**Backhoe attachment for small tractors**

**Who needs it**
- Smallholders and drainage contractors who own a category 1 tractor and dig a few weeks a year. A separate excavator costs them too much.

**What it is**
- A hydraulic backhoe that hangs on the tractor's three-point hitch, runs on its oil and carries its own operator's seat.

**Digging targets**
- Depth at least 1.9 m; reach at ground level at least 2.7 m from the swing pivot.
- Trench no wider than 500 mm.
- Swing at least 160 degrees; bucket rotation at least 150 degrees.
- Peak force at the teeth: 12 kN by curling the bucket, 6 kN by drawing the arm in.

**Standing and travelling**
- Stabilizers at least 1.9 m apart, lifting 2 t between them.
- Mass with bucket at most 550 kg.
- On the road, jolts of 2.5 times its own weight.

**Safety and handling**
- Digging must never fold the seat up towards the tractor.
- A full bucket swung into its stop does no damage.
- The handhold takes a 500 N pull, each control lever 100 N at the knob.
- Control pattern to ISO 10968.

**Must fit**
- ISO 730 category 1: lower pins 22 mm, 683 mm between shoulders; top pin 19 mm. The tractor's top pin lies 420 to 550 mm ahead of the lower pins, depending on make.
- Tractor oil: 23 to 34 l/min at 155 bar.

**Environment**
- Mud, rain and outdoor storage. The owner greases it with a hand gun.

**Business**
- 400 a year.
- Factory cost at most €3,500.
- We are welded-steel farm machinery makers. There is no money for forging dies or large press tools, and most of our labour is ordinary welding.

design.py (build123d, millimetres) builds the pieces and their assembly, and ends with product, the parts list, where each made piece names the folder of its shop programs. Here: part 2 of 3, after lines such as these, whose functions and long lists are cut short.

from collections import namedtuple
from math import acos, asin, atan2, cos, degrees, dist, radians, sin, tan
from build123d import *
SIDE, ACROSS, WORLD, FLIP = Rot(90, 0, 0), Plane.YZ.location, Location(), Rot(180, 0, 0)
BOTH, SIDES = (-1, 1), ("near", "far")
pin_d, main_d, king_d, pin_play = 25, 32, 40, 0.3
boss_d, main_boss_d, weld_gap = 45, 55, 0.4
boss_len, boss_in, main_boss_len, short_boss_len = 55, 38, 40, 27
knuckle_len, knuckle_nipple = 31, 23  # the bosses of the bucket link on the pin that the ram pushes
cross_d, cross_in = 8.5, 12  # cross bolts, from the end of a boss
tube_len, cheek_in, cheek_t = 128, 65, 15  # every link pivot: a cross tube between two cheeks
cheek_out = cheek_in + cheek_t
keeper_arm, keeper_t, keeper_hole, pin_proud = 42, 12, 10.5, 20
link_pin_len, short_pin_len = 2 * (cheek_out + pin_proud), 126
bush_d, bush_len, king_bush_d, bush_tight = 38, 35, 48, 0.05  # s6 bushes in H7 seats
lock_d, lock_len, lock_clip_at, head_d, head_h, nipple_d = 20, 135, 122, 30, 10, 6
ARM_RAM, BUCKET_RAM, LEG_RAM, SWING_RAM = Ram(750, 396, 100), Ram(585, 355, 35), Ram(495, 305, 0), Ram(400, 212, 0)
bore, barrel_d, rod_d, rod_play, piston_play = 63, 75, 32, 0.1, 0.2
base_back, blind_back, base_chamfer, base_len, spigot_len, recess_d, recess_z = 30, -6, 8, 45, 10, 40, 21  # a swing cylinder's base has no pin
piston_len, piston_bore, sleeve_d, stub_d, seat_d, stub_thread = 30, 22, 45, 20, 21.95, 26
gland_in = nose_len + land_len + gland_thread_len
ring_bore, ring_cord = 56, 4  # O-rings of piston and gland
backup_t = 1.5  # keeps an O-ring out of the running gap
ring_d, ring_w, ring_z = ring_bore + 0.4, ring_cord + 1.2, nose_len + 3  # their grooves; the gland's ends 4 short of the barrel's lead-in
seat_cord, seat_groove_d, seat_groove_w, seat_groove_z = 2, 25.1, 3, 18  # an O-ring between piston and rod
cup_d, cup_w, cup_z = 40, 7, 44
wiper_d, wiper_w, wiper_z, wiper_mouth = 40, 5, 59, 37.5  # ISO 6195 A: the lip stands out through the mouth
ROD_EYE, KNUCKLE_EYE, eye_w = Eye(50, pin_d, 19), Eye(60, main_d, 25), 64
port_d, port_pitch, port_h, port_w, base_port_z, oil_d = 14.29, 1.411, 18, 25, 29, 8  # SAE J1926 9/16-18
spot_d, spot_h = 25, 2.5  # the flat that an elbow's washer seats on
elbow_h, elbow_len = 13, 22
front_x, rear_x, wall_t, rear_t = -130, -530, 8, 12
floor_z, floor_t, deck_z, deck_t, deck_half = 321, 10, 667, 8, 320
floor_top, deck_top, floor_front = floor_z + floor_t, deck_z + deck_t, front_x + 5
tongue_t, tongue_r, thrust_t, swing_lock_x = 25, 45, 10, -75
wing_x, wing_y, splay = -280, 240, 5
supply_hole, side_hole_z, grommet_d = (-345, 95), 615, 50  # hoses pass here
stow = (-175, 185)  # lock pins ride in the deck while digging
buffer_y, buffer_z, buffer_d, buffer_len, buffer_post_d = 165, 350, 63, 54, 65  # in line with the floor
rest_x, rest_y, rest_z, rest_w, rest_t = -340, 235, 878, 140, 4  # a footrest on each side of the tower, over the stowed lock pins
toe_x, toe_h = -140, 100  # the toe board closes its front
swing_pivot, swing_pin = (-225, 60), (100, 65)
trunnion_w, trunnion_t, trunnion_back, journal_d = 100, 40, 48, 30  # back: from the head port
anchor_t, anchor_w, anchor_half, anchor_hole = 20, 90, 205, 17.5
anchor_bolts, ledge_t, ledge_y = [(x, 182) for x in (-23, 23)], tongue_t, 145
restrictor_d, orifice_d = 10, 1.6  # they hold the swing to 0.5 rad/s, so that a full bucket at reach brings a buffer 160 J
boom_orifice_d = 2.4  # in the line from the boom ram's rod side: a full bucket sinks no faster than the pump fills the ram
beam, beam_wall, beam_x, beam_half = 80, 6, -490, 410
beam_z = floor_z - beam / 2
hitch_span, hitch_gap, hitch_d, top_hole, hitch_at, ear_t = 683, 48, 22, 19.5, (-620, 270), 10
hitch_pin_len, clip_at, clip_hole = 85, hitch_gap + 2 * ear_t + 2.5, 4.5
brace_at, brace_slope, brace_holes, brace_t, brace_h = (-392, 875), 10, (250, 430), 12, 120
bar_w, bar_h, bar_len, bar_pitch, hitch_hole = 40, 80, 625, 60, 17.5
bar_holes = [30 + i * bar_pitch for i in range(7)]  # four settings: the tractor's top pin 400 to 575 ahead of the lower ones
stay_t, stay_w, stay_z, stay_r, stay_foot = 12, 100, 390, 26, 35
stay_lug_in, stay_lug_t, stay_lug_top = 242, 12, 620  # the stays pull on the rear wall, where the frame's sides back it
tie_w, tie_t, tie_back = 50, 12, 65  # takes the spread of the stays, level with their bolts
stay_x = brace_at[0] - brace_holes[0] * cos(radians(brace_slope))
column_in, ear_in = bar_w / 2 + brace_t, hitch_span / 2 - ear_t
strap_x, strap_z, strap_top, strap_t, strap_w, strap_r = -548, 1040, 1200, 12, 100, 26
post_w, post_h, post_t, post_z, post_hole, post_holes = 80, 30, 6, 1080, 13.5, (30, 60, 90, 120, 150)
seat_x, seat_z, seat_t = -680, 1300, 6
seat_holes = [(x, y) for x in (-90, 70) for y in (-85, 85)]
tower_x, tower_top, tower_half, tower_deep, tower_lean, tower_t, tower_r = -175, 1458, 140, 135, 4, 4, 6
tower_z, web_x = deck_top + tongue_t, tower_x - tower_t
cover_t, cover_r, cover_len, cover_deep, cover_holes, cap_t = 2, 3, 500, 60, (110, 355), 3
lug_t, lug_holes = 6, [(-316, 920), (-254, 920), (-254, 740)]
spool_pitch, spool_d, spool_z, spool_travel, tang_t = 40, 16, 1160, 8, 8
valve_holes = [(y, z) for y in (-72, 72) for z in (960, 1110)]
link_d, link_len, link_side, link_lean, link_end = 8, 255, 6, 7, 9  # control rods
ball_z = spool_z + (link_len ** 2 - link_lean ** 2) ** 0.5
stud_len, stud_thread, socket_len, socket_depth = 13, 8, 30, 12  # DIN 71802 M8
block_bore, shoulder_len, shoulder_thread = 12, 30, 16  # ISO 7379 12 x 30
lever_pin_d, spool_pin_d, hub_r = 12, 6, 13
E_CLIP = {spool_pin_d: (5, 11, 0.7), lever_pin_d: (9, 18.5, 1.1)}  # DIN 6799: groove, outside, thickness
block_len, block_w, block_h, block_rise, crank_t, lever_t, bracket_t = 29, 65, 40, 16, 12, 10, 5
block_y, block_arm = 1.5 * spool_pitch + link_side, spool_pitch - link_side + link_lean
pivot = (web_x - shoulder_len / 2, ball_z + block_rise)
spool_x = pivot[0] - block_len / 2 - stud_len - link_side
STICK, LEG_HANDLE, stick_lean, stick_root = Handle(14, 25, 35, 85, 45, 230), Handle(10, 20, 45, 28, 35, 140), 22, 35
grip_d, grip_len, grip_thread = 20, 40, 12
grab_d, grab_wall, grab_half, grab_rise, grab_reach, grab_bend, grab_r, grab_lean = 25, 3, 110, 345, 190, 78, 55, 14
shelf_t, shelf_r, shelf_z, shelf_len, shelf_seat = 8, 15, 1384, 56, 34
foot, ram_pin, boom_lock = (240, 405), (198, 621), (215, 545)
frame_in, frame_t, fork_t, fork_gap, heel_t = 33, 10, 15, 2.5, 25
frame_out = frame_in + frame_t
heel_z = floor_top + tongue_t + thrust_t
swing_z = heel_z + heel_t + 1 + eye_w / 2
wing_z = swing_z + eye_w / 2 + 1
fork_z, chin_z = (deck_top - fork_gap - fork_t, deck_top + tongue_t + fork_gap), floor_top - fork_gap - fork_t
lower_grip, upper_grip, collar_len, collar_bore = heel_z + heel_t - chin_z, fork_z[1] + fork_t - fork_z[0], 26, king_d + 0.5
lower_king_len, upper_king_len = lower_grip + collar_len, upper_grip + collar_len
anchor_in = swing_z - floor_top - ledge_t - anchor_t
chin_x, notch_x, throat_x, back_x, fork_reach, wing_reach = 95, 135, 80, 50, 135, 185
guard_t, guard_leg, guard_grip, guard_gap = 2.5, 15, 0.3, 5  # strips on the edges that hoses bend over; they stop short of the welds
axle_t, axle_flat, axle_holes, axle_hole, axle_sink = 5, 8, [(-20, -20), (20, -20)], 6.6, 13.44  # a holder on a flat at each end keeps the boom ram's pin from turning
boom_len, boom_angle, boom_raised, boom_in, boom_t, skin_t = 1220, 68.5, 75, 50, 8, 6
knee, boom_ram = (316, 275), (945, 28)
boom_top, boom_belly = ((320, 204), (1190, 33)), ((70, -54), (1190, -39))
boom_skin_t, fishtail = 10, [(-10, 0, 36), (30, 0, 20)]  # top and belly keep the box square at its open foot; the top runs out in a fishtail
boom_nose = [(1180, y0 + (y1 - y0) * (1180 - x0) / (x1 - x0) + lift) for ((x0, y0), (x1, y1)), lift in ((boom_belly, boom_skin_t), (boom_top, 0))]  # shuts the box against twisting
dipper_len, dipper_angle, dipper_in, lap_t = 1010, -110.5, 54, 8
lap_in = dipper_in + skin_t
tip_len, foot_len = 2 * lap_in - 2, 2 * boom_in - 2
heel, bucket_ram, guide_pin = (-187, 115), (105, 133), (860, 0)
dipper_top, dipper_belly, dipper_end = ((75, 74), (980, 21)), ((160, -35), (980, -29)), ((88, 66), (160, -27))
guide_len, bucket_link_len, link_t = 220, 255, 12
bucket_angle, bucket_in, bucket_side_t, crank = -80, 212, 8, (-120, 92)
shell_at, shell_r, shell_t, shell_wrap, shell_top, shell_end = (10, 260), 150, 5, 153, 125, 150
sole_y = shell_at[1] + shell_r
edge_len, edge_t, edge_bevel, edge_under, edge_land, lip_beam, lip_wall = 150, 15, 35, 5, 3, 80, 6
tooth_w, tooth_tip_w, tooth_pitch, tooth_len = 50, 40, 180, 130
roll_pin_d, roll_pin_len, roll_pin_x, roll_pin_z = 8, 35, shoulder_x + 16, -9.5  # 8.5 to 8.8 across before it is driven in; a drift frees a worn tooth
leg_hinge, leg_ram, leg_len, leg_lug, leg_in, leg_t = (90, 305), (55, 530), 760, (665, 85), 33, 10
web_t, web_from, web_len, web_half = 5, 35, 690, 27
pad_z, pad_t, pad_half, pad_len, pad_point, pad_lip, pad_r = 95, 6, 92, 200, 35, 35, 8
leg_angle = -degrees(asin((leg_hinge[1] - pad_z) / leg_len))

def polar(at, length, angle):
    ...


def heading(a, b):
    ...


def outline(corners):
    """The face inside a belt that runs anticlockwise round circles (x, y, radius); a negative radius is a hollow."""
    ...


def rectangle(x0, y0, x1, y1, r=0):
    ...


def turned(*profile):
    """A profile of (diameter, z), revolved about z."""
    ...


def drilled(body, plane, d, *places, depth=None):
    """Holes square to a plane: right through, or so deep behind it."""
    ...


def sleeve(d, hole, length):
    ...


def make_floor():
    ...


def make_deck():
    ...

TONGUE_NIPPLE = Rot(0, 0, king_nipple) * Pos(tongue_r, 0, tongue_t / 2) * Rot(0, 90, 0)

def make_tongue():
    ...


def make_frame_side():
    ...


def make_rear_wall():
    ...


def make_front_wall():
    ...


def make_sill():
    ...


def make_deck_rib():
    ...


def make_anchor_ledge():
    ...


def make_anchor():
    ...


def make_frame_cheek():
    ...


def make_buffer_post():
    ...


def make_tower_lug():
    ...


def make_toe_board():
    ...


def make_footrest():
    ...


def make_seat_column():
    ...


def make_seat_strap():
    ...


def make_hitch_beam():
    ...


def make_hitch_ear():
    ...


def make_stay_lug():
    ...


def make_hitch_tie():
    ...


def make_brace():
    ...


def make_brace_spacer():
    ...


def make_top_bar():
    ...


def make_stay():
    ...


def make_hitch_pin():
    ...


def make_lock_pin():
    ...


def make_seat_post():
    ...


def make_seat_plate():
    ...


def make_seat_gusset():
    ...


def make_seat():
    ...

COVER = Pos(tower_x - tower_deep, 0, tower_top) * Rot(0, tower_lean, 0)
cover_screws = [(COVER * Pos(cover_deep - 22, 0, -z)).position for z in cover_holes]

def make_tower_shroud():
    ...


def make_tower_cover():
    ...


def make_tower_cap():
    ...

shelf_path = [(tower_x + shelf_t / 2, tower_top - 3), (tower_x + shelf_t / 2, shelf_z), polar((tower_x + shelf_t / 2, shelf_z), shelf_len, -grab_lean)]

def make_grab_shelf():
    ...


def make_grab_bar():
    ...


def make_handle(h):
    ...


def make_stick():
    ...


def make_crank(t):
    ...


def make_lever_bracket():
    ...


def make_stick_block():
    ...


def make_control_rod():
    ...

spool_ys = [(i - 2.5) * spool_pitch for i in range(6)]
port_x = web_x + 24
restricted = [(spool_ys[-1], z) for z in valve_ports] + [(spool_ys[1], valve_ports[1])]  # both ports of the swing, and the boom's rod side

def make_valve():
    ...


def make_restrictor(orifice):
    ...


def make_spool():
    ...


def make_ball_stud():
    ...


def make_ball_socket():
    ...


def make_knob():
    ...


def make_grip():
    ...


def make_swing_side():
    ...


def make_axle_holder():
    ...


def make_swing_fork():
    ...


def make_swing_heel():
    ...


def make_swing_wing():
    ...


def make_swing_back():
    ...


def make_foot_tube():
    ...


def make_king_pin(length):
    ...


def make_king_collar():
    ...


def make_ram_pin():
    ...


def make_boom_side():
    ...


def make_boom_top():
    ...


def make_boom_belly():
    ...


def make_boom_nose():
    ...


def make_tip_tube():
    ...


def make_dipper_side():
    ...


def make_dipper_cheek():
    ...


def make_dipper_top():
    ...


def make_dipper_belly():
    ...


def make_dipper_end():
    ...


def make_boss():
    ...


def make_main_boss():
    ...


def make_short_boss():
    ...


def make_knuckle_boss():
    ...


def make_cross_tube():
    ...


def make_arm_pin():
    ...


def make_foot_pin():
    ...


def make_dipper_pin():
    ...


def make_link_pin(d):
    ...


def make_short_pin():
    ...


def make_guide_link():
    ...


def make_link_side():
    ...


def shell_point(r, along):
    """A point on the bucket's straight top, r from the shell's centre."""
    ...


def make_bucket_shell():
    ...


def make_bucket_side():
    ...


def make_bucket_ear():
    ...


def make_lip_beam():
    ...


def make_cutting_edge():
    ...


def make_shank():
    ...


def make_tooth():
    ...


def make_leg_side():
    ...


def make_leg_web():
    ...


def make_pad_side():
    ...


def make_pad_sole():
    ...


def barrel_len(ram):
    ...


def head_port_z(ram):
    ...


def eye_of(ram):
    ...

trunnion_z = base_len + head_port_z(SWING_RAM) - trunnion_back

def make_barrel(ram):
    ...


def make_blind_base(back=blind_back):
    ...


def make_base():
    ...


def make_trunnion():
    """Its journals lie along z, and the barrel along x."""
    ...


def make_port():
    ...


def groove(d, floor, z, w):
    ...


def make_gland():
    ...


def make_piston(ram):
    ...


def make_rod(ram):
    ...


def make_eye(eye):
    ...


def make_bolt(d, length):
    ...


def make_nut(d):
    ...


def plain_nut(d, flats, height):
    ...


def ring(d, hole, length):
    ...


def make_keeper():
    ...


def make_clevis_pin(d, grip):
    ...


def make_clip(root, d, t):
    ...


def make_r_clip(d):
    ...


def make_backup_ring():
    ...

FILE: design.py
def make_elbow():
    with BuildPart() as part:
        add(turned((0, -10), (port_d, -10), (port_d, 0), (19, 0), (19, 22), (0, 22)))
        with BuildSketch(Plane.YZ):
            with Locations((0, elbow_h)):
                Circle(7)
        extrude(amount=-elbow_len)
        with BuildSketch(Plane.YZ):
            with Locations((0, elbow_h)):
                Circle(oil_d / 2)
        extrude(amount=-elbow_len, mode=Mode.SUBTRACT)
        add(turned((0, -10), (oil_d + 1, -10), (oil_d + 1, 18), (0, 18)), mode=Mode.SUBTRACT)
    return part.part


def make_nipple():
    with BuildPart() as part:
        add(turned((0, -5), (nipple_d, -5), (nipple_d, 0.5), (4.5, 0.5), (4.5, 6), (6.5, 8), (4.5, 10.5), (0, 10.5)))
        with BuildSketch(Plane.XY.offset(0.5)):
            RegularPolygon(3.5, 6, major_radius=False)
        extrude(amount=3)
    return part.part


def make_angle_nipple():
    with BuildPart() as part:
        Cylinder(nipple_d / 2, 5, align=(Align.CENTER, Align.CENTER, Align.MAX))
        with BuildSketch():
            RegularPolygon(4.5, 6, major_radius=False, rotation=30)
        extrude(amount=12.5)
        with Locations((4, 0, 8.5)):
            add(turned((0, 0), (4.5, 0), (4.5, 6), (6.5, 8), (4.5, 10.5), (0, 10.5)), rotation=(0, 90, 0))
    return part.part


def make_swing_bearing():
    d, z = king_bush_d + bush_tight, tongue_t / 2
    body = turned((king_d, 0), (d, 0), *groove(d, d - 1.6, z - 2.5, 5), (d, tongue_t), (king_d, tongue_t), *groove(king_d, king_d + 1.6, z - 2.5, 5)[::-1])
    return drilled(body, Plane(TONGUE_NIPPLE), 4, (0, 0), depth=tongue_r)


def make_sunk_screw():
    with BuildPart() as part:
        add(turned((0, 0), (axle_sink, 0), (6, 3 - axle_sink / 2), (6, -12), (0, -12)))
        with BuildSketch():
            RegularPolygon(2, 6, major_radius=False)
        extrude(amount=-2.5, mode=Mode.SUBTRACT)
    return part.part


def make_o_ring(hole, cord):
    with BuildPart() as part:
        Torus((hole + cord) / 2, cord / 2)
    return part.part


def make_rod_seal():
    return turned((rod_d - 1, 0), (rod_d + 2, 0), (rod_d + 4, 3), (cup_d - 2, 0), (cup_d + 0.4, 0), (cup_d - 0.4, cup_w - 1), (rod_d + 0.4, cup_w - 1))


def make_wiper():
    return turned((rod_d + 1, 0), (wiper_d + 0.2, 0), (wiper_d + 0.2, wiper_w - 0.4), (wiper_mouth - 0.5, wiper_w - 0.4), (rod_d + 1.5, 8), (rod_d - 1, 8))


def make_grommet():
    return turned((grommet_d - 8, -4), (grommet_d + 6, -4), *groove(grommet_d + 6, grommet_d, 0, wall_t), (grommet_d + 6, wall_t + 4), (grommet_d - 8, wall_t + 4))


def make_edge_strip(t, length):
    """A U that grips a plate's edge. The edge lies along y at x = 0, and the plate toward -x from z = 0 up."""
    with BuildPart() as part:
        with BuildSketch(Plane.XZ):
            add(outline(rectangle(-guard_leg, -guard_t, guard_t, t + guard_t, guard_t / 2)))
            Polygon((0, 0), (0, t), (-guard_leg, t - guard_grip), (-guard_leg, guard_grip), align=None, mode=Mode.SUBTRACT)
        extrude(amount=length / 2, both=True)
    return part.part


def make_roll_pin():
    with BuildPart() as part:
        add(sleeve(roll_pin_d, roll_pin_d - 3, roll_pin_len))
        Box(roll_pin_d, 0.5, 3 * roll_pin_len, align=(Align.MIN, Align.CENTER, Align.CENTER), mode=Mode.SUBTRACT)
    return part.part


def make_buffer():
    return turned((0, -20), (10, -20), (10, 0), (buffer_d, 0), (buffer_d, 4), (buffer_d - 13, buffer_len), (0, buffer_len))


def make_shoulder_screw():
    z = -shoulder_len
    with BuildPart() as part:
        add(turned((0, 9), (18, 9), (18, 0), (11.95, 0), (11.95, z), (10, z), (10, z - shoulder_thread), (0, z - shoulder_thread)))
        with BuildSketch(Plane.XY.offset(9)):
            RegularPolygon(3, 6, major_radius=False)
        extrude(amount=-5, mode=Mode.SUBTRACT)
    return part.part


# Where things stand. In a side frame x and y lie in the plane of movement and z points across it.

def on(frame, at=(0, 0), angle=0, z=0):
    return frame * Pos(*at, z) * Rot(0, 0, angle)


def spot(frame, x=0, y=0, z=0):
    return tuple((frame * Pos(x, y, z)).position)


def way(frame, x, y, z):
    return tuple(Vector(spot(frame, x, y, z)) - frame.position)


def seen(frame, other, at=(0, 0)):
    """A point of another frame, in the plane of this one."""
    return spot(frame.inverse() * other, *at)[:2]


def pair(frame, inner, t):
    return [frame * Pos(0, 0, inner), frame * Pos(0, 0, -inner - t)]


def outward(frame, at, inner, angle=0):
    return [on(frame, at, angle) * turn * Pos(0, 0, inner) for turn in (WORLD, FLIP)]


def between(frame, a, b):
    """A strip from a to b, with its thickness to the left."""
    return on(frame, a, heading(a, b)) * Rot(-90, 0, 0)


def face(frame, at, z, angle):
    """A pin's seat on the outer face of a plate; its retainer's bolt lies toward angle."""
    return on(frame, at, angle, z) * (FLIP if z < 0 else WORLD)


Placed = namedtuple("Placed", "ram pivot base piston eye out barrel_body rod_body")


def cylinder(ram, frame, a, b, ports, *bodies):
    pivot = on(frame, a, heading(a, b)) * Plane(origin=(0, 0, 0), x_dir=(0, ports, 0), z_dir=(1, 0, 0)).location
    tail = trunnion_z * (ram == SWING_RAM)
    base, out = pivot * Pos(0, 0, -tail), tail + dist(a, b) - ram.closed
    return Placed(ram, pivot, base, base * Pos(0, 0, base_len + spigot_len + out), pivot * Pos(0, 0, dist(a, b)), out, *bodies)


BOOM = on(SIDE, foot, boom_angle)
DIPPER = on(BOOM, (boom_len, 0), dipper_angle)
BUCKET = on(DIPPER, (dipper_len, 0), bucket_angle)
crank_pin = seen(DIPPER, BUCKET, crank)
span = dist(guide_pin, crank_pin)
guide_angle = heading(guide_pin, crank_pin) + degrees(acos((guide_len ** 2 + span ** 2 - bucket_link_len ** 2) / (2 * guide_len * span)))
elbow_pin = polar(guide_pin, guide_len, guide_angle)
GUIDE, LINK = on(DIPPER, guide_pin, guide_angle), on(DIPPER, elbow_pin, heading(elbow_pin, crank_pin))
EDGE = on(BUCKET, (shell_end, sole_y)) * Rot(90, 0, 0)
WINGS = [Pos(wing_x, s * wing_y) * Rot(0, 0, s * (90 - splay)) * SIDE for s in BOTH]
LEGS = [on(wing, leg_hinge, leg_angle) for wing in WINGS]
PADS = [on(leg, (leg_len, 0), -leg_angle) for leg in LEGS]
BRACE = on(SIDE, brace_at, 180 + brace_slope)
PIVOT = on(SIDE, pivot)

if __name__ == "__main__":
    rams = [cylinder(ARM_RAM, BOOM, boom_ram, seen(BOOM, SIDE, ram_pin), 1, "boom", "swing"),
            cylinder(ARM_RAM, BOOM, knee, seen(BOOM, DIPPER, heel), 1, "boom", "dipper"),
            cylinder(BUCKET_RAM, DIPPER, bucket_ram, elbow_pin, 1, "dipper", "guide"),
            *[cylinder(LEG_RAM, wing, leg_ram, seen(wing, leg, leg_lug), 1, "frame", f"{side} leg") for wing, leg, side in zip(WINGS, LEGS, SIDES)],
            *[cylinder(SWING_RAM, Pos(0, 0, swing_z), (swing_pivot[0], s * swing_pivot[1]), (swing_pin[0], s * swing_pin[1]), s, "frame", "swing") for s in BOTH]]
    barrels = [r.base * Pos(0, 0, base_len) for r in rams]
    glands = [at * Pos(0, 0, barrel_len(r.ram) - gland_in) for at, r in zip(barrels, rams)]
    ports = [at * Pos(0, 0, head_port_z(r.ram)) for at, r in zip(barrels, rams)]
    backups = [r.piston * Pos(0, 0, (piston_len + s * (ring_w + backup_t)) / 2) for s in BOTH for r in rams] + [at * Pos(0, 0, ring_z + ring_w + backup_t / 2) for at in glands]
    head_elbows = [at * Pos(barrel_d / 2 + port_h, 0, 0) * Rot(0, 90, 0) * Rot(0, 0, turn) for at, turn in zip(ports, (0, 180, 180, 180, 180, 180, 180))]
    bases = [r.base * Rot(0, 0, turn) for r, turn in zip(rams, (0, 0, 0, 0, 0, -90, 90))]
    base_elbows = [at * Pos(barrel_d / 2 - spot_h, 0, base_port_z) * Rot(0, 90, 0) * Rot(0, 0, turn) for at, turn in zip(bases, (0, 210, 180, 180, 180, 0, 0))]
    eyes = [r.eye * Plane((0, -eye_w / 2, 0), x_dir=(0, 0, -1), z_dir=(0, 1, 0)).location for r in rams]
    cross_tubes = [on(DIPPER, guide_pin, -90), on(DIPPER, (dipper_len, 0), 180), on(LINK, (bucket_link_len, 0), -90), *[on(at, angle=90) for at in LEGS], *[on(at, angle=-120) for at in PADS]]
    tip, root = on(BOOM, (boom_len, 0), -110), on(SIDE, foot, 150)
    knuckles = outward(LINK, (0, 0), tube_len / 2 - knuckle_len)
    tongues = [Pos(0, 0, floor_top), Pos(0, 0, deck_top)]
    greased_sleeves = [(at, boss_d) for at in cross_tubes] + [(at, main_boss_d) for at in [tip, root] + [at * Pos(0, 0, knuckle_nipple) for at in knuckles]]
    nipples = ([r.eye * Pos(0, 0, eye_of(r.ram).d / 2) for r in rams] + [at * Rot(0, -90, 0) * Pos(0, 0, d / 2) for at, d in greased_sleeves] + [at * TONGUE_NIPPLE for at in tongues])
    base_nipples = [at * Pos(0, 0, -base_back) * FLIP * Rot(0, 0, turn) for at, turn in zip(bases, (180, 0, -25, 15, -15))]  # each faces the way that a grease gun comes

    boss_seats = [(BOOM, knee), (BOOM, boom_ram), (DIPPER, heel), (DIPPER, bucket_ram)]
    main_seats = [(BOOM, boom_in), (DIPPER, lap_in)]

    kings = [Pos(0, 0, heel_z + heel_t) * Rot(0, 0, 90), Pos(0, 0, fork_z[1] + fork_t) * Rot(0, 0, 90)]
    collars = [at * Pos(0, 0, -length) for at, length in zip(kings, (lower_king_len, upper_king_len))]
    cross_bolts = ([(on(frame, at, 90, boss_in + boss_len - cross_in), boss_d) for frame, at in boss_seats] + [(on(frame, (0, 0), 90, inner + main_boss_len - cross_in), main_boss_d) for frame, inner in main_seats]
                   + [(at * Pos(0, 0, collar_len / 2), main_boss_d) for at in collars])
    cross_heads = [at * Rot(0, 90, 0) * Pos(0, 0, d / 2) for at, d in cross_bolts]
    cross_nuts = [at * Rot(0, -90, 0) * Pos(0, 0, d / 2) for at, d in cross_bolts]
    knuckle_pin = face(GUIDE, (guide_len, 0), cheek_out, 180)
    link_pins = [face(GUIDE, (0, 0), cheek_out, 0), face(BUCKET, (0, 0), cheek_out, heading((0, 0), crank)), face(BUCKET, crank, cheek_out, heading(crank, (0, 0))),
                 *[face(wing, at, s * cheek_out, angle) for at, angle in ((leg_hinge, 100), (leg_ram, -90)) for wing, s in zip(WINGS, BOTH)],
                 *[face(pad, (0, 0), s * (cheek_in + leg_t), -35) for pad, s in zip(PADS, BOTH)]]
    short_pins = [*[face(leg, leg_lug, s * (leg_in + leg_t), -45) for leg, s in zip(LEGS, BOTH)],
                  *[face(WORLD, (swing_pin[0], s * swing_pin[1]), wing_z + fork_t, 180) for s in BOTH]]
    keepers = [at * Pos(keeper_arm, 0, 0) for at in link_pins + short_pins + [knuckle_pin] + [at * Pos(0, 0, -2 * cheek_out) * FLIP for at in (link_pins[0], knuckle_pin)]]
    teeth = [EDGE * Pos(edge_len, i * tooth_pitch, 0) for i in (-1, 0, 1)]

    guards = [Pos(fork_reach, 0, fork_z[1]), Pos(wing_reach, 0, wing_z), between(BOOM, *boom_top) * Rot(0, 0, 180)]
    holders = [on(SIDE, ram_pin) * Rot(0, turn, 0) * Pos(0, 0, frame_out) for turn in (0, 180)]
    anchors = [Pos(swing_pivot[0], 0, z) for z in (swing_z - anchor_in - anchor_t, swing_z + anchor_in)]
    ledges = [Pos(0, 0, at.position.Z - ledge_t / 2) * turn * Pos(0, 0, -ledge_t / 2) for at in anchors for turn in (FLIP, WORLD)]

    flanks = [Pos(wing_x, s * wing_y) * Rot(0, 0, -s * splay) * SIDE * Pos(0, 0, min(0, s * wall_t)) for s in BOTH]
    grommets = [at * Pos(0, side_hole_z, 0) for at in flanks] + [Pos(supply_hole[0], s * supply_hole[1], deck_z) for s in BOTH]
    hitch_pins = outward(SIDE, hitch_at, hitch_span / 2 + hitch_gap + ear_t, 180)
    lock_pins = [Pos(stow[0], s * stow[1], deck_top) * Rot(0, 0, 180) for s in BOTH]
    hitch_bolts = [(on(BRACE, z=column_in + wall_t), 2 * (column_in + wall_t)), (on(BRACE, (brace_holes[0], 0), z=column_in + stay_t), 2 * (column_in + stay_t)), (on(BRACE, (brace_holes[1], 0), z=column_in), 2 * column_in),
                   *[(at * FLIP, stay_t + stay_lug_t) for at in outward(SIDE, (stay_x, stay_z), stay_lug_in - stay_t)]]
    post_bolts = [(on(ACROSS, (0, post_z + z), z=strap_x + strap_t / 2), strap_t + post_t) for z in post_holes[:3:2]]
    lug_bolts = [(place, lug_t + tower_t) for at in lug_holes for place in outward(SIDE, at, tower_half + lug_t)]
    nuts_of = lambda bolts: [at * Pos(0, 0, -length) * FLIP for at, length in bolts]
    cover_bolts = [place for p in cover_screws for place in outward(SIDE, (p.X, p.Z), tower_half + cover_t)]
    valve_bolts = [on(ACROSS, at, z=tower_x) for at in valve_holes]
    restrictors = [on(ACROSS, at, z=port_x - 8) for at in restricted]
    seat_bolts = [Pos(seat_x + x, y, seat_z) * FLIP for x, y in seat_holes]

    crank_in = block_y - stud_len - crank_t
    lever_in = spool_pitch / 2 + link_side - stud_len - lever_t
    roots = lambda y: [Pos(pivot[0], s * y, pivot[1]) * Rot(0, -stick_lean, 0) * Pos(0, 0, stick_root) * Rot(0, 0, s * 90) for s in BOTH]
    sticks, handles = roots(crank_in + crank_t / 2), roots(lever_in + LEG_HANDLE.d / 2)
    knobs, grips = [at * Pos(STICK.out, 0, STICK.top) for at in sticks], [at * Pos(LEG_HANDLE.out, 0, LEG_HANDLE.top - grip_thread) for at in handles]
    block_screws = [on(ACROSS, (s * block_y, ball_z), z=web_x - shoulder_len) * FLIP for s in BOTH]
    lean = degrees(asin(link_lean / link_len))
    spools = [Pos(spool_x, y, spool_z) * Rot(0, 0, turn) for y, turn in zip(spool_ys, (-90, 180, 180, 0, 0, -90))]
    rods = [at * Pos(0, link_side, 0) * Rot(0, tilt * lean, 0) for at, tilt in zip(spools, (1, 1, 1, -1, -1, -1))]
    sockets = [at * Pos(0, 0, link_len) * Rot(0, 0, turn) for at, turn in zip(rods, (180, 0, 0, 0, 0, 180))]
    clevis_grip = tang_t / 2 + link_side + 0.2 * link_d + 0.4
    clevises = [at * Rot(90, 0, 0) * Pos(0, 0, tang_t / 2) for at in spools]
    stick_grip, lever_grip = crank_t + block_w + 1, 2 * (lever_in + lever_t) + 0.5
    stick_pins = [at * FLIP for at in outward(PIVOT, (0, 0), crank_in)]
    lever_pin = on(PIVOT, z=lever_in + lever_t)

    bolt, nut = make_bolt, make_nut
    many = lambda places, piece: [at * piece for at in places]
    assembly = Compound(children=[
        Pos(0, 0, floor_z) * make_floor(),  # Floor-1
        Pos(0, 0, deck_z) * make_deck(),  # Deck-1
        *many(tongues, make_tongue()),  # Tongue
        *many(flanks, make_frame_side()),  # Frame side
        *many(grommets, make_grommet()),  # Grommet
        on(ACROSS, z=rear_x) * make_rear_wall(),  # Rear wall-1
        on(ACROSS, z=front_x - wall_t) * make_front_wall(),  # Front wall-1
        on(ACROSS, z=front_x - wall_t) * make_sill(),  # Sill-1
        *many(pair(SIDE, column_in, wall_t), make_deck_rib()),  # Deck rib
        *many(ledges, make_anchor_ledge()),  # Anchor ledge
        *many([at * Rot(0, 0, 90) for at in anchors], make_anchor()),  # Anchor
        *many([at * Pos(0, s * swing_pivot[1]) for at in anchors for s in BOTH], ring(bush_d + bush_tight, journal_d, anchor_t)),  # Trunnion bearing
        *many([at * Pos(x, s * y, anchor_t) for at in anchors for s in BOTH for x, y in anchor_bolts], bolt(16, 40)),  # Anchor bolt, thread lock
        *many([at for wing in WINGS for at in pair(wing, cheek_in, cheek_t)], make_frame_cheek()),  # Frame cheek
        *many([on(ACROSS, (s * buffer_y, buffer_z), z=floor_front) for s in BOTH], make_buffer_post()),  # Buffer post
        *many([on(ACROSS, (s * buffer_y, buffer_z), z=-frame_out - buffer_len) for s in BOTH], make_buffer()),  # Buffer
        *many(pair(SIDE, tower_half, lug_t), make_tower_lug()),  # Tower lug
        *many([Pos(toe_x, s * rest_y, 0) * ACROSS for s in BOTH], make_toe_board()),  # Toe board
        *many([Pos(0, s * rest_y, 0) * SIDE for s in BOTH], make_footrest()),  # Footrest
        *many(pair(SIDE, column_in, wall_t), make_seat_column()),  # Seat column
        SIDE * make_seat_strap(),  # Seat strap-1
        on(SIDE, (beam_x, beam_z)) * make_hitch_beam(),  # Hitch beam-1
        *many(pair(SIDE, ear_in, ear_t) + pair(SIDE, hitch_span / 2 + hitch_gap, ear_t), make_hitch_ear()),  # Hitch ear
        *many(pair(SIDE, stay_lug_in, stay_lug_t), make_stay_lug()),  # Stay lug
        on(ACROSS, (-stay_lug_in, stay_z), z=stay_x - tie_back) * make_hitch_tie(),  # Hitch tie-1
        *many(tongues, make_swing_bearing()),  # Swing bearing
        *many(lock_pins, make_lock_pin()),  # Lock pin
        *many(pair(BRACE, bar_w / 2, brace_t), make_brace()),  # Brace
        on(BRACE, z=-bar_w / 2) * make_brace_spacer(),  # Brace spacer-1
        on(BRACE, (brace_holes[0] - bar_holes[1], 0)) * make_top_bar(),  # Top bar-1
        *many([Pos(stay_x, 0, 0) * Rot(0, 0, turn) * ACROSS for turn in (180, 0)], make_stay()),  # Stay
        *many([at for at, _ in hitch_bolts[:2]], bolt(16, 110)),  # Top bolt
        hitch_bolts[2][0] * bolt(16, 90),  # Bar bolt-1
        *many([at for at, _ in hitch_bolts[3:]], bolt(16, 45)),  # Stay bolt
        *many(nuts_of(hitch_bolts), nut(16)),  # Hitch nut
        *many(hitch_pins, make_hitch_pin()),  # Hitch pin
        *many([at * Pos(0, 0, -clip_at) for at in hitch_pins], make_r_clip(hitch_d)),  # R-clip
        *many([at * Pos(0, 0, -lock_clip_at) for at in lock_pins], make_r_clip(lock_d)),  # Lock clip
        Pos(strap_x - strap_t / 2, 0, post_z) * Rot(0, 0, 90) * make_seat_post(),  # Seat post-1
        Pos(seat_x, 0, seat_z) * make_seat_plate(),  # Seat plate-1
        *many(pair(SIDE, post_w / 2, seat_t), make_seat_gusset()),  # Seat gusset
        Pos(seat_x, 0, seat_z + seat_t) * make_seat(),  # Seat-1
        *many([at for at, _ in post_bolts], bolt(12, 35)),  # Post bolt
        *many(nuts_of(post_bolts), nut(12)),  # Post nut
        make_tower_shroud(),  # Tower shroud-1
        COVER * make_tower_cover(),  # Tower cover-1
        Pos(tower_x, 0, tower_top) * make_tower_cap(),  # Tower cap-1
        *many([at for at, _ in lug_bolts], bolt(10, 25)),  # Tower bolt
        *many(nuts_of(lug_bolts), nut(10)),  # Tower nut
        *many(cover_bolts, bolt(8, 16)),  # Cover screw, thread lock
        *many([at * Pos(0, 0, -cover_t - tower_t) * FLIP for at in cover_bolts], plain_nut(8, 14, 6.5)),  # Weld nut
        *many(valve_bolts + seat_bolts, bolt(8, 20)),  # Mounting screw, thread lock
        SIDE * make_grab_shelf(),  # Grab shelf-1
        Pos(shelf_path[1][0], 0, shelf_z) * Rot(0, grab_lean, 0) * Pos(shelf_seat, 0, shelf_t / 2) * make_grab_bar(),  # Grab bar-1
        on(PIVOT, z=-bracket_t / 2) * make_lever_bracket(),  # Lever bracket-1
        *many(pair(PIVOT, lever_in, lever_t), make_crank(lever_t)),  # Leg lever
        *many(handles, make_handle(LEG_HANDLE)),  # Leg handle
        *many(grips, make_grip()),  # Leg knob
        *many([Pos(pivot[0], s * block_y, ball_z) * Rot(0, 0, 90 - s * 90) for s in BOTH], make_stick_block()),  # Stick block
        *many(block_screws, make_shoulder_screw()),  # Block screw
        *many(pair(PIVOT, crank_in, crank_t), make_crank(crank_t)),  # Stick crank
        *many(sticks, make_stick()),  # Stick
        *many(knobs, make_knob()),  # Knob
        *many(stick_pins, make_clevis_pin(lever_pin_d, stick_grip)),  # Stick pin
        lever_pin * make_clevis_pin(lever_pin_d, lever_grip),  # Lever pin-1
        *many([at * Pos(0, 0, -length) * FLIP for at, length in [(at, stick_grip) for at in stick_pins] + [(lever_pin, lever_grip)]], make_clip(*E_CLIP[lever_pin_d])),  # Lever clip
        make_valve(),  # Valve-1
        *many(spools, make_spool()),  # Spool
        *many(restrictors[:2], make_restrictor(orifice_d)),  # Restrictor
        restrictors[2] * make_restrictor(boom_orifice_d),  # Boom restrictor-1
        *many(rods, make_control_rod()),  # Control rod
        *many(sockets, make_ball_socket()),  # Ball socket
        *many(sockets, make_ball_stud()),  # Ball stud
        *many([at * Pos(0, 0, -socket_len) * FLIP for at in sockets], plain_nut(link_d, 13, 4)),  # Jam nut
        *many(clevises, make_clevis_pin(spool_pin_d, clevis_grip)),  # Spool pin
        *many([at * Pos(0, 0, -clevis_grip) * FLIP for at in clevises], make_clip(*E_CLIP[spool_pin_d])),  # Spool clip
        *many(pair(SIDE, frame_in, frame_t), make_swing_side()),  # Swing side
        *many([Pos(0, 0, z) for z in (*fork_z, chin_z)], make_swing_fork()),  # Swing fork
        Pos(0, 0, heel_z) * make_swing_heel(),  # Swing heel-1
        Pos(0, 0, wing_z) * make_swing_wing(),  # Swing wing-1
        between(SIDE, (back_x + 8, fork_z[0]), (back_x + 8, 0)) * make_swing_back(),  # Swing back-1
        *many(guards[:2], make_edge_strip(fork_t, 2 * (frame_in - guard_gap))),  # Edge strip
        on(root, z=-foot_len / 2) * make_foot_tube(),  # Foot tube-1
        *many(pair(root, foot_len / 2 - bush_len, bush_len) + pair(tip, tip_len / 2 - bush_len, bush_len), ring(bush_d + bush_tight, main_d, bush_len)),  # Boom bearing
        Pos(0, 0, heel_z - thrust_t) * ring(70, collar_bore, thrust_t),  # Thrust washer-1
        kings[0] * make_king_pin(lower_king_len),  # Lower king pin-1
        kings[1] * make_king_pin(upper_king_len),  # Upper king pin-1
        *many(collars, make_king_collar()),  # King collar
        on(SIDE, ram_pin) * make_ram_pin(),  # Ram pin-1
        *many(holders, make_axle_holder()),  # Axle holder
        *many([at * Pos(*hole, axle_t) for at in holders for hole in axle_holes], make_sunk_screw()),  # Holder screw, thread lock
        *many(pair(BOOM, boom_in, boom_t), make_boom_side()),  # Boom side
        between(BOOM, *boom_top) * make_boom_top(),  # Boom top-1
        guards[2] * make_edge_strip(boom_skin_t, 2 * (boom_in - guard_gap)),  # Boom edge strip-1
        between(BOOM, *boom_belly) * make_boom_belly(),  # Boom belly-1
        between(BOOM, *boom_nose) * make_boom_nose(),  # Boom nose-1
        on(tip, z=-tip_len / 2) * make_tip_tube(),  # Tip tube-1
        *many(pair(DIPPER, dipper_in, skin_t), make_dipper_side()),  # Dipper side
        *many(pair(DIPPER, lap_in, lap_t), make_dipper_cheek()),  # Dipper cheek
        between(DIPPER, *dipper_top) * make_dipper_top(),  # Dipper top-1
        between(DIPPER, *dipper_belly) * make_dipper_belly(),  # Dipper belly-1
        between(DIPPER, *dipper_end) * make_dipper_end(),  # Dipper end-1
        *many([place for frame, at in boss_seats for place in outward(frame, at, boss_in, 90)], make_boss()),  # Boss
        *many([place for frame, inner in main_seats for place in outward(frame, (0, 0), inner, 90)], make_main_boss()),  # Main boss
        *many(knuckles, make_knuckle_boss()),  # Knuckle boss
        *many([at for wing in WINGS for at in outward(wing, leg_ram, cheek_in - short_boss_len)], make_short_boss()),  # Short boss
        *many([on(at, z=-tube_len / 2) for at in cross_tubes], make_cross_tube()),  # Cross tube
        *many([on(frame, at, 90) for frame, at in boss_seats], make_arm_pin()),  # Arm pin
        on(BOOM, angle=90) * make_foot_pin(),  # Foot pin-1
        on(DIPPER, angle=90) * make_dipper_pin(),  # Dipper pin-1
        *many(cross_heads[:4], bolt(8, 60)),  # Cross bolt
        *many(cross_heads[4:], bolt(8, 70)),  # Main cross bolt

        *many(cross_nuts, nut(8)),  # Cross nut
        *many(link_pins, make_link_pin(pin_d)),  # Link pin
        knuckle_pin * make_link_pin(main_d),  # Knuckle pin-1
        *many(short_pins, make_short_pin()),  # Short pin
        *many(keepers, make_keeper()),  # Retainer
        *many([at * Pos(0, 0, keeper_t) for at in keepers], bolt(8, 20)),  # Retainer screw, thread lock
        *many(pair(GUIDE, cheek_in, cheek_t), make_guide_link()),  # Guide link
        *many(pair(LINK, tube_len / 2 - knuckle_len, link_t), make_link_side()),  # Link side
        BUCKET * make_bucket_shell(),  # Bucket shell-1
        *many(pair(BUCKET, bucket_in, bucket_side_t), make_bucket_side()),  # Bucket side
        *many(pair(BUCKET, cheek_in, cheek_t), make_bucket_ear()),  # Bucket ear

        on(BUCKET, shell_point(shell_r - shell_t - lip_beam / 2, shell_top - lip_beam / 2 - 5), shell_wrap) * make_lip_beam(),  # Lip beam-1
        EDGE * make_cutting_edge(),  # Cutting edge-1
        *many(teeth, make_shank()),  # Shank
        *many(teeth, make_tooth()),  # Tooth
        *many([on(at, (roll_pin_x, 0), 90, roll_pin_z) for at in teeth], make_roll_pin()),  # Roll pin
        *many([at for leg in LEGS for at in pair(leg, leg_in, leg_t)], make_leg_side()),  # Leg side
        *many([between(leg, (web_from, y), (leg_len, y)) for leg in LEGS for y in (-web_half, web_half - web_t)], make_leg_web()),  # Leg web
        *many([at for pad in PADS for at in pair(pad, cheek_in, leg_t)], make_pad_side()),  # Pad side
        *many([pad * Plane((0, pad_lip - pad_z, 0), x_dir=(0, -1, 0), z_dir=(1, 0, 0)).location for pad in PADS], make_pad_sole()),  # Pad sole
        *many(barrels[:2], make_barrel(ARM_RAM)),  # Arm barrel
        barrels[2] * make_barrel(BUCKET_RAM),  # Bucket barrel-1
        *many(barrels[3:5], make_barrel(LEG_RAM)),  # Leg barrel
        *many(barrels[5:], make_barrel(SWING_RAM)),  # Swing barrel
        *many([r.piston for r in rams[:2]], make_rod(ARM_RAM)),  # Arm rod
        rams[2].piston * make_rod(BUCKET_RAM),  # Bucket rod-1
        *many([r.piston for r in rams[3:5]], make_rod(LEG_RAM)),  # Leg rod
        *many([r.piston for r in rams[5:]], make_rod(SWING_RAM)),  # Swing rod
        *many([r.piston for r in rams[:2]], make_piston(ARM_RAM)),  # Arm piston
        rams[2].piston * make_piston(BUCKET_RAM),  # Bucket piston-1
        *many([r.piston for r in rams[3:]], make_piston(LEG_RAM)),  # Piston
        *many(bases[:5], make_base()),  # Cylinder base
        *many(bases[5:], make_blind_base()),  # Swing base
        *many([r.pivot * Plane((0, 0, 0), x_dir=(0, 0, 1), z_dir=(0, 1, 0)).location for r in rams[5:]], make_trunnion()),  # Trunnion
        *many([on(at, z=-port_w / 2) for at in ports], make_port()),  # Port
        *many(glands, make_gland()),  # Gland
        *many(eyes[:2] + eyes[3:], make_eye(ROD_EYE)),  # Rod eye
        eyes[2] * make_eye(KNUCKLE_EYE),  # Knuckle eye-1
        *many([r.piston * FLIP for r in rams], nut(stub_d)),  # Piston nut
        *many([r.piston * Pos(0, 0, piston_len / 2) for r in rams], make_o_ring(ring_bore, ring_cord)),  # Piston seal
        *many([at * Pos(0, 0, ring_z + ring_w / 2) for at in glands], make_o_ring(ring_bore, ring_cord)),  # Gland seal
        *many([at * Pos(0, 0, -backup_t / 2) for at in backups], make_backup_ring()),  # Back-up ring
        *many([r.piston * Pos(0, 0, seat_groove_z + seat_groove_w / 2) for r in rams], make_o_ring(piston_bore - 0.5, seat_cord)),  # Seat seal
        *many([at * Pos(0, 0, cup_z + 0.5) for at in glands], make_rod_seal()),  # Rod seal
        *many([at * Pos(0, 0, wiper_z + 0.2) for at in glands], make_wiper()),  # Wiper
        *many(base_elbows + head_elbows, make_elbow()),  # Elbow
        *many(nipples, make_nipple()),  # Grease nipple
        *many(base_nipples, make_angle_nipple()),  # Angle nipple
    ])

    # How it goes together

    order, joins, bodies = [], [], {"frame": []}

    def n(piece, *numbers):
        return [f"{piece}-{i}" for i in numbers]

    def step(body, copies, frame, *moves):
        """Copies of a body, or a group, that come in by straight moves (given from their place outward)."""
        copies = [copies] if isinstance(copies, str) else copies
        bodies.setdefault(body, []).extend(c for c in copies if c[0] != "@")
        path = [Vector(way(frame, *move)) for move in moves]
        return {"put": copies} | ({"path": path} if len(path) > 1 else {"from": path[0].normalized(), "travel": path[0].length} if path else {})

    def fit(*words):
        order.append(step(*words))

    def group(name, *steps):
        order.append({"group": name, "steps": list(steps)})

    def weldment(name, body, frame, first, *rows):
        """MIG fillet welds. A row is a copy, the move that it comes by, and what it is welded to."""
        group(name, step(body, first, frame), *[step(body, copy, frame, move) for copy, move, *_ in rows])
        joins.extend([copy, other, "weld"] for copy, _, *others in rows for other in others)

    def retain(body, k):
        fit(body, f"Retainer-{k}", keepers[k - 1], (35, 0, 0), (0, 0, 20))
        fit(body, f"Retainer screw, thread lock-{k}", keepers[k - 1], (0, 0, 25))

    def link_pin(body, k):
        fit(body, f"Link pin-{k}", link_pins[k - 1], (0, 0, link_pin_len))
        retain(body, k)

    def short_pin(body, k):
        fit(body, f"Short pin-{k}", short_pins[k - 1], (0, 0, short_pin_len - 6))
        retain(body, len(link_pins) + k)

    def cross_bolt(body, k):
        fit(body, f"Cross bolt-{k}" if k < 5 else f"Main cross bolt-{k - 4}", cross_heads[k - 1], (0, 0, 75))
        fit(body, f"Cross nut-{k}", cross_nuts[k - 1], (0, 0, 20))

    def nipple(body, k):
        fit(body, f"Grease nipple-{k}", nipples[k - 1], (0, 0, 25))

    def arm_pin(body, copy, k):
        fit(body, copy, SIDE, (0, 0, 220))
        cross_bolt(body, k)

    UP, DOWN, OUT, BACK, NEAR, FAR = (0, 0, 500), (0, 0, -500), (500, 0, 0), (-500, 0, 0), (0, -500, 0), (0, 500, 0)
    sides, cheeks = n("Frame side", 1, 2), n("Frame cheek", 1, 2, 3, 4)
    weldment("mainframe", "frame", WORLD, "Floor-1", ("Tongue-1", UP, "Floor-1"), ("Hitch beam-1", DOWN, "Floor-1"), ("Sill-1", DOWN, "Floor-1"), ("Rear wall-1", UP, "Floor-1"),
             *[(c, UP, "Floor-1", "Rear wall-1") for c in sides], *[(f"Anchor ledge-{i + 1}", UP, sides[i % 2], *["Floor-1"] * (i < 2)) for i in range(4)],
             ("Deck-1", UP, "Rear wall-1", *sides), *[(c, OUT, "Deck-1", "Rear wall-1") for c in n("Deck rib", 1, 2)],
             ("Front wall-1", OUT, "Deck-1", *sides), ("Tongue-2", UP, "Deck-1"),
             *[(c, way(WINGS[i // 2], 300, 0, 0), sides[i // 2], "Deck-1", "Floor-1") for i, c in enumerate(cheeks)],
             *[(f"Short boss-{i + 1}", way(WINGS[i // 2], 300, 0, 0), c) for i, c in enumerate(cheeks)],
             *[(f"Buffer post-{k}", OUT, f"Anchor ledge-{k}", "Floor-1") for k in (1, 2)], *[(c, UP, "Deck-1") for c in n("Seat column", 1, 2) + n("Tower lug", 1, 2) + n("Toe board", 1, 2)],
             *[(f"Footrest-{k}", UP, "Deck-1", f"Toe board-{k}") for k in (1, 2)],
             ("Seat strap-1", UP, *n("Seat column", 1, 2)), *[(c, move, "Hitch beam-1") for c, move in zip(n("Hitch ear", 1, 2, 3, 4), (NEAR, FAR) * 2)],
             *[(c, BACK, "Rear wall-1") for c in n("Stay lug", 1, 2)], ("Hitch tie-1", BACK, *n("Stay lug", 1, 2)))  # the tongues, and the plates that the king pins pass through, are welded on one ground mandrel
    weldment("swing frame", "swing", WORLD, "Swing side-2", ("Swing heel-1", BACK, "Swing side-2"), ("Swing wing-1", BACK, "Swing side-2"), ("Swing fork-1", NEAR, "Swing side-2"),
             ("Swing back-1", NEAR, "Swing side-2", "Swing wing-1", "Swing fork-1"), *[(c, NEAR, "Swing side-2") for c in n("Swing fork", 2, 3)],
             ("Swing side-1", OUT, "Swing heel-1", "Swing wing-1", "Swing back-1", *n("Swing fork", 1, 2, 3)), ("Foot tube-1", NEAR, *n("Swing side", 1, 2)),
             ("King collar-1", DOWN, "Swing fork-3"), ("King collar-2", BACK, "Swing fork-1"))
    weldment("boom", "boom", WORLD, "Boom side-2", ("Boom top-1", NEAR, "Boom side-2"), ("Boom belly-1", NEAR, "Boom side-2"), ("Boom nose-1", NEAR, "Boom side-2", "Boom belly-1"),
             ("Boom side-1", NEAR, "Boom top-1", "Boom belly-1", "Boom nose-1"),
             ("Tip tube-1", NEAR, *n("Boom side", 1, 2)), *[(c, NEAR, "Boom side-1") for c in ("Main boss-1", "Boss-1", "Boss-3")], *[(c, FAR, "Boom side-2") for c in ("Main boss-2", "Boss-2", "Boss-4")])  # the tip tube is welded between the sides
    walls = ["Dipper top-1", "Dipper belly-1", "Dipper end-1"]
    weldment("dipper", "dipper", WORLD, "Dipper side-2", *[(c, NEAR, "Dipper side-2") for c in walls], ("Dipper side-1", NEAR, *walls),
             ("Dipper cheek-1", NEAR, "Dipper side-1"), ("Dipper cheek-2", FAR, "Dipper side-2"), *[(c, NEAR, *n("Dipper side", 1, 2)) for c in n("Cross tube", 1, 2)],
             *[(c, NEAR, "Dipper cheek-1") for c in ("Main boss-3", "Boss-5", "Boss-7")], *[(c, FAR, "Dipper cheek-2") for c in ("Main boss-4", "Boss-6", "Boss-8")])
    weldment("link", "link", WORLD, "Cross tube-3", ("Link side-1", NEAR, "Cross tube-3"), ("Link side-2", FAR, "Cross tube-3"), ("Knuckle boss-1", NEAR, "Link side-1"), ("Knuckle boss-2", FAR, "Link side-2"))
    pan = ["Bucket shell-1", "Lip beam-1", "Cutting edge-1"]
    weldment("bucket", "bucket", BUCKET, pan[0], (pan[1], UP, pan[0]), (pan[2], OUT, pan[0]), *[(c, OUT, pan[2]) for c in n("Shank", 1, 2, 3)],
             ("Bucket side-1", UP, *pan), ("Bucket side-2", DOWN, *pan), *[(c, (-300, -150, 0), pan[0]) for c in n("Bucket ear", 1, 2)])
    for i, side in enumerate(SIDES):
        (a, b), webs = n("Leg side", 2 * i + 1, 2 * i + 2), n("Leg web", 2 * i + 1, 2 * i + 2)
        weldment(f"{side} leg", f"{side} leg", LEGS[i], b, *[(c, UP, b) for c in webs], (a, UP, *webs), *[(c, UP, a, b) for c in n("Cross tube", 4 + i, 6 + i)])
        weldment(f"{side} pad", f"{side} pad", WORLD, f"Pad sole-{i + 1}", *[(c, UP, f"Pad sole-{i + 1}") for c in n("Pad side", 2 * i + 1, 2 * i + 2)])
        weldment(f"{side} stick", f"{side} stick", sticks[i], f"Stick crank-{i + 1}", (f"Stick-{i + 1}", UP, f"Stick crank-{i + 1}"))
        weldment(f"{side} lever", f"{side} lever", handles[i], f"Leg lever-{i + 1}", (f"Leg handle-{i + 1}", UP, f"Leg lever-{i + 1}"))
    weldment("seat stand", "frame", WORLD, "Seat plate-1", ("Seat post-1", DOWN, "Seat plate-1"), *[(c, DOWN, "Seat plate-1", "Seat post-1") for c in n("Seat gusset", 1, 2)])
    weldment("shroud", "frame", WORLD, "Tower shroud-1", ("Lever bracket-1", BACK, "Tower shroud-1"), ("Grab shelf-1", OUT, "Tower shroud-1"), ("Grab bar-1", (120, 0, 480), "Grab shelf-1"),
             *[(c, way(at, 0, 0, -20), "Tower shroud-1") for c, at in zip(n("Weld nut", 1, 2, 3, 4), cover_bolts)])  # the nuts are projection welded
    weldment("cover", "frame", WORLD, "Tower cover-1", ("Tower cap-1", UP, "Tower cover-1"))

    ram_names = ["boom", "dipper", "bucket", "near leg", "far leg", "near swing", "far swing"]
    kinds = ["Arm {}-1", "Arm {}-2", "Bucket {}-1", "Leg {}-1", "Leg {}-2", "Swing {}-1", "Swing {}-2"]
    pistons = ["Arm piston-1", "Arm piston-2", "Bucket piston-1", *n("Piston", 1, 2, 3, 4)]
    base_names, eye_names = n("Cylinder base", 1, 2, 3, 4, 5) + n("Swing base", 1, 2), n("Rod eye", 1, 2) + ["Knuckle eye-1"] + n("Rod eye", 3, 4, 5, 6)
    for k, (name, kind, piston, base, eye, r) in enumerate(zip(ram_names, kinds, pistons, base_names, eye_names, rams), 1):
        barrel, rod, tube, swings = f"{name} barrel", f"{name} rod", kind.format("barrel"), r.ram == SWING_RAM
        weldment(barrel, barrel, r.base, tube, (f"Port-{k}", OUT, tube), *[(f"Trunnion-{k - 5}", DOWN, tube)] * swings, (base, DOWN, tube))  # the bore is honed before the base goes on
        weldment(rod, rod, r.base, kind.format("rod"), (eye, UP, kind.format("rod")))
        group(f"{name} gland", step(barrel, f"Gland-{k}", r.base), step(barrel, f"Rod seal-{k}", r.base, UP), step(barrel, f"Wiper-{k}", r.base, UP),
              step(barrel, f"Back-up ring-{k + 2 * len(rams)}", r.base, DOWN), step(barrel, f"Gland seal-{k}", r.base, DOWN))
        group(f"{name} piston", step(rod, piston, r.base), step(rod, f"Seat seal-{k}", r.base, DOWN), step(rod, f"Back-up ring-{k + len(rams)}", r.base, DOWN),
              step(rod, f"Piston seal-{k}", r.base, DOWN), step(rod, f"Back-up ring-{k}", r.base, DOWN))
        group(f"{name} plunger", step(rod, f"@{rod}", r.base), step(barrel, f"@{name} gland", r.base, (0, 0, -r.ram.closed)), step(rod, f"@{name} piston", r.base, DOWN),
              step(rod, f"Piston nut-{k}", r.base, DOWN))
        group(f"{name} cylinder", step(barrel, f"@{barrel}", r.base), step(rod, f"@{name} plunger", r.base, (0, 0, r.ram.closed)),  # the gland is screwed home with thread lock
              step(barrel, f"Elbow-{k}", bases[k - 1], (50, 0, 0)), step(barrel, f"Elbow-{k + len(rams)}", r.base, (50, 0, 0)), step(rod, f"Grease nipple-{k}", r.base, UP),
              *[step(barrel, f"Angle nipple-{k}", r.base, DOWN) for _ in base_nipples[k - 1:k]])
    for k in (1, 2):
        group(f"anchor {k}", step("frame", f"Anchor-{k}", WORLD), step("frame", n("Trunnion bearing", 2 * k - 1, 2 * k), WORLD, UP))
    group("swing drive", step("frame", "@anchor 1", WORLD), *[step("frame", f"@{side} swing cylinder", WORLD, UP) for side in SIDES], step("frame", "@anchor 2", WORLD, UP))

    link_names = ["bucket", "boom", "near leg", "far leg", "dipper", "swing"]
    stud_bodies = ["near block", "near stick", "near lever", "far lever", "far stick", "far block"]
    for k, (name, body) in enumerate(zip(link_names, stud_bodies), 1):
        joint = step(f"{name} control", f"Ball socket-{k}", rods[k - 1], UP)
        joint["put"] += step(body, f"Ball stud-{k}", WORLD)["put"]
        group(f"{name} control", step(f"{name} control", f"Control rod-{k}", WORLD), step(f"{name} control", f"Jam nut-{k}", rods[k - 1], UP), joint)
    for k, side in enumerate(SIDES, 1):
        group(f"{side} joystick", step(f"{side} block", f"Stick block-{k}", WORLD), step(f"{side} stick", f"@{side} stick", WORLD, UP), step(f"{side} block", f"Stick pin-{k}", stick_pins[k - 1], UP),
              step(f"{side} block", f"Lever clip-{k}", stick_pins[k - 1], (-20, 0, 0)), step(f"{side} stick", f"Knob-{k}", knobs[k - 1], UP))
    control = lambda k: step("frame", f"@{link_names[k - 1]} control", WORLD, way(sockets[k - 1], 0, stud_thread + 0.5, 0), BACK)
    valve = step("frame", "Valve-1", WORLD, BACK)
    valve["put"] += [step(f"{name} spool", f"Spool-{k}", WORLD)["put"][0] for k, name in enumerate(link_names, 1)]
    group("tower", step("frame", "@shroud", WORLD), *[step("frame", f"@{side} lever", WORLD, BACK) for side in SIDES],
          step("frame", "Lever pin-1", WORLD, (0, -35, 0), BACK), step("frame", "Lever clip-3", WORLD, BACK), control(3), control(4),
          *[step("frame", f"@{side} joystick", WORLD, BACK) for side in SIDES], step("frame", n("Block screw", 1, 2), WORLD, BACK),
          control(2), control(5), control(1), control(6),
          valve, step("frame", n("Mounting screw, thread lock", 1, 2, 3, 4), WORLD, OUT),
          *[step(f"{name} spool", f"Spool pin-{k}", WORLD, way(clevises[k - 1], 0, 0, 16), BACK) for k, name in enumerate(link_names, 1)],
          *[step(f"{name} spool", f"Spool clip-{k}", clevises[k - 1], (-12, 0, 0)) for k, name in enumerate(link_names, 1)],
          step("frame", "@cover", WORLD, BACK), step("frame", n("Cover screw, thread lock", 1, 3), WORLD, NEAR), step("frame", n("Cover screw, thread lock", 2, 4), WORLD, FAR),
          step("frame", n("Restrictor", 1, 2) + ["Boom restrictor-1"], WORLD, OUT), *[step(f"{side} lever", f"Leg knob-{k}", grips[k - 1], (0, 0, 25)) for k, side in enumerate(SIDES, 1)])

    fit("frame", "@mainframe", WORLD)
    fit("frame", n("Swing bearing", 1, 2), WORLD, (0, 0, 40))
    fit("frame", "@swing drive", WORLD, (0, 0, 30), (700, 0, 0))
    fit("frame", n("Anchor bolt, thread lock", 1, 2, 3, 4), WORLD, (0, 0, 50), OUT)
    fit("frame", n("Anchor bolt, thread lock", 5, 6, 7, 8), WORLD, (0, 0, 50), BACK)
    fit("frame", n("Buffer", 1, 2), WORLD, OUT)
    for copy, at in zip(n("Grommet", 1, 2, 3, 4), grommets):
        fit("frame", copy, at, (0, 0, 25))
    fit("frame", "@tower", WORLD, UP)
    for k, (at, _) in enumerate(lug_bolts, 1):
        fit("frame", f"Tower bolt-{k}", at, UP)
        fit("frame", f"Tower nut-{k}", at, (0, 0, -20))
    group("swing unit", step("swing", "@swing frame", WORLD), step("swing", "Boom bearing-1", WORLD, NEAR), step("swing", "Boom bearing-2", WORLD, FAR),
          step("swing", n("Edge strip", 1, 2), WORLD, OUT))
    group("boom unit", step("boom", "@boom", WORLD), step("boom", "Boom edge strip-1", guards[2], (100, 0, 0)))
    fit("frame", "Thrust washer-1", WORLD, OUT)
    fit("swing", "@swing unit", WORLD, OUT)
    fit("swing", "Lower king pin-1", WORLD, (0, 0, 175), NEAR)
    fit("swing", "Upper king pin-1", WORLD, UP)
    for k in (1, 2):
        cross_bolt("swing", 6 + k)
        nipple("frame", 18 + k)
        short_pin("swing", 2 + k)
    fit("swing", "@boom cylinder", rams[0].base, DOWN)
    fit("swing", "Ram pin-1", WORLD, NEAR)
    for k, at in enumerate(holders, 1):
        fit("swing", f"Axle holder-{k}", at, UP)
        fit("swing", n("Holder screw, thread lock", 2 * k - 1, 2 * k), at, UP)
    fit("boom", "@boom unit", rams[0].base, (0, 0, -1200))
    arm_pin("boom", "Foot pin-1", 5)
    arm_pin("boom", "Arm pin-2", 2)
    nipple("boom", 15)
    nipple("swing", 16)
    fit("boom", "Boom bearing-3", WORLD, NEAR)
    fit("boom", "Boom bearing-4", WORLD, FAR)
    fit("dipper", "@dipper", BOOM, OUT)
    nipple("dipper", 8)
    nipple("dipper", 9)
    arm_pin("dipper", "Dipper pin-1", 6)
    fit("dipper", "@dipper cylinder", WORLD, UP)
    arm_pin("boom", "Arm pin-1", 1)
    arm_pin("dipper", "Arm pin-3", 3)
    fit("dipper", "@bucket cylinder", DIPPER, FAR)
    arm_pin("dipper", "Arm pin-4", 4)
    group("bucket unit", step("bucket", "@bucket", WORLD), step("bucket", n("Tooth", 1, 2, 3), EDGE, OUT), step("bucket", n("Roll pin", 1, 2, 3), EDGE, DOWN))
    fit("bucket", "@bucket unit", DIPPER, OUT)
    link_pin("bucket", 2)
    fit("link", "@link", LINK, FAR)
    for k in (10, 17, 18):
        nipple("link", k)
    link_pin("bucket", 3)
    fit("guide", "Guide link-1", WORLD, NEAR)
    fit("guide", "Guide link-2", WORLD, FAR)
    link_pin("guide", 1)
    fit("guide", "Knuckle pin-1", knuckle_pin, (0, 0, link_pin_len))
    for k in (1, 2, 3):
        retain("guide", len(link_pins + short_pins) + k)

    for k, side in enumerate(SIDES, 1):
        fit("frame", f"@{side} leg", WINGS[k - 1], OUT)
        link_pin("frame", 3 + k)
        nipple(f"{side} leg", 10 + k)
        nipple(f"{side} leg", 12 + k)
        fit("frame", f"@{side} pad", WINGS[k - 1], (300, -60, 0))
        link_pin(f"{side} pad", 7 + k)
        fit("frame", f"@{side} leg cylinder", WINGS[k - 1], (500, 150, 0))
        link_pin("frame", 5 + k)
        short_pin(f"{side} leg", k)
    for copy in ("Brace-1", "Brace-2", "Brace spacer-1", "Top bar-1"):
        fit("frame", copy, BRACE, (600, 0, 0))
    fit("frame", n("Stay", 1, 2), WORLD, UP)
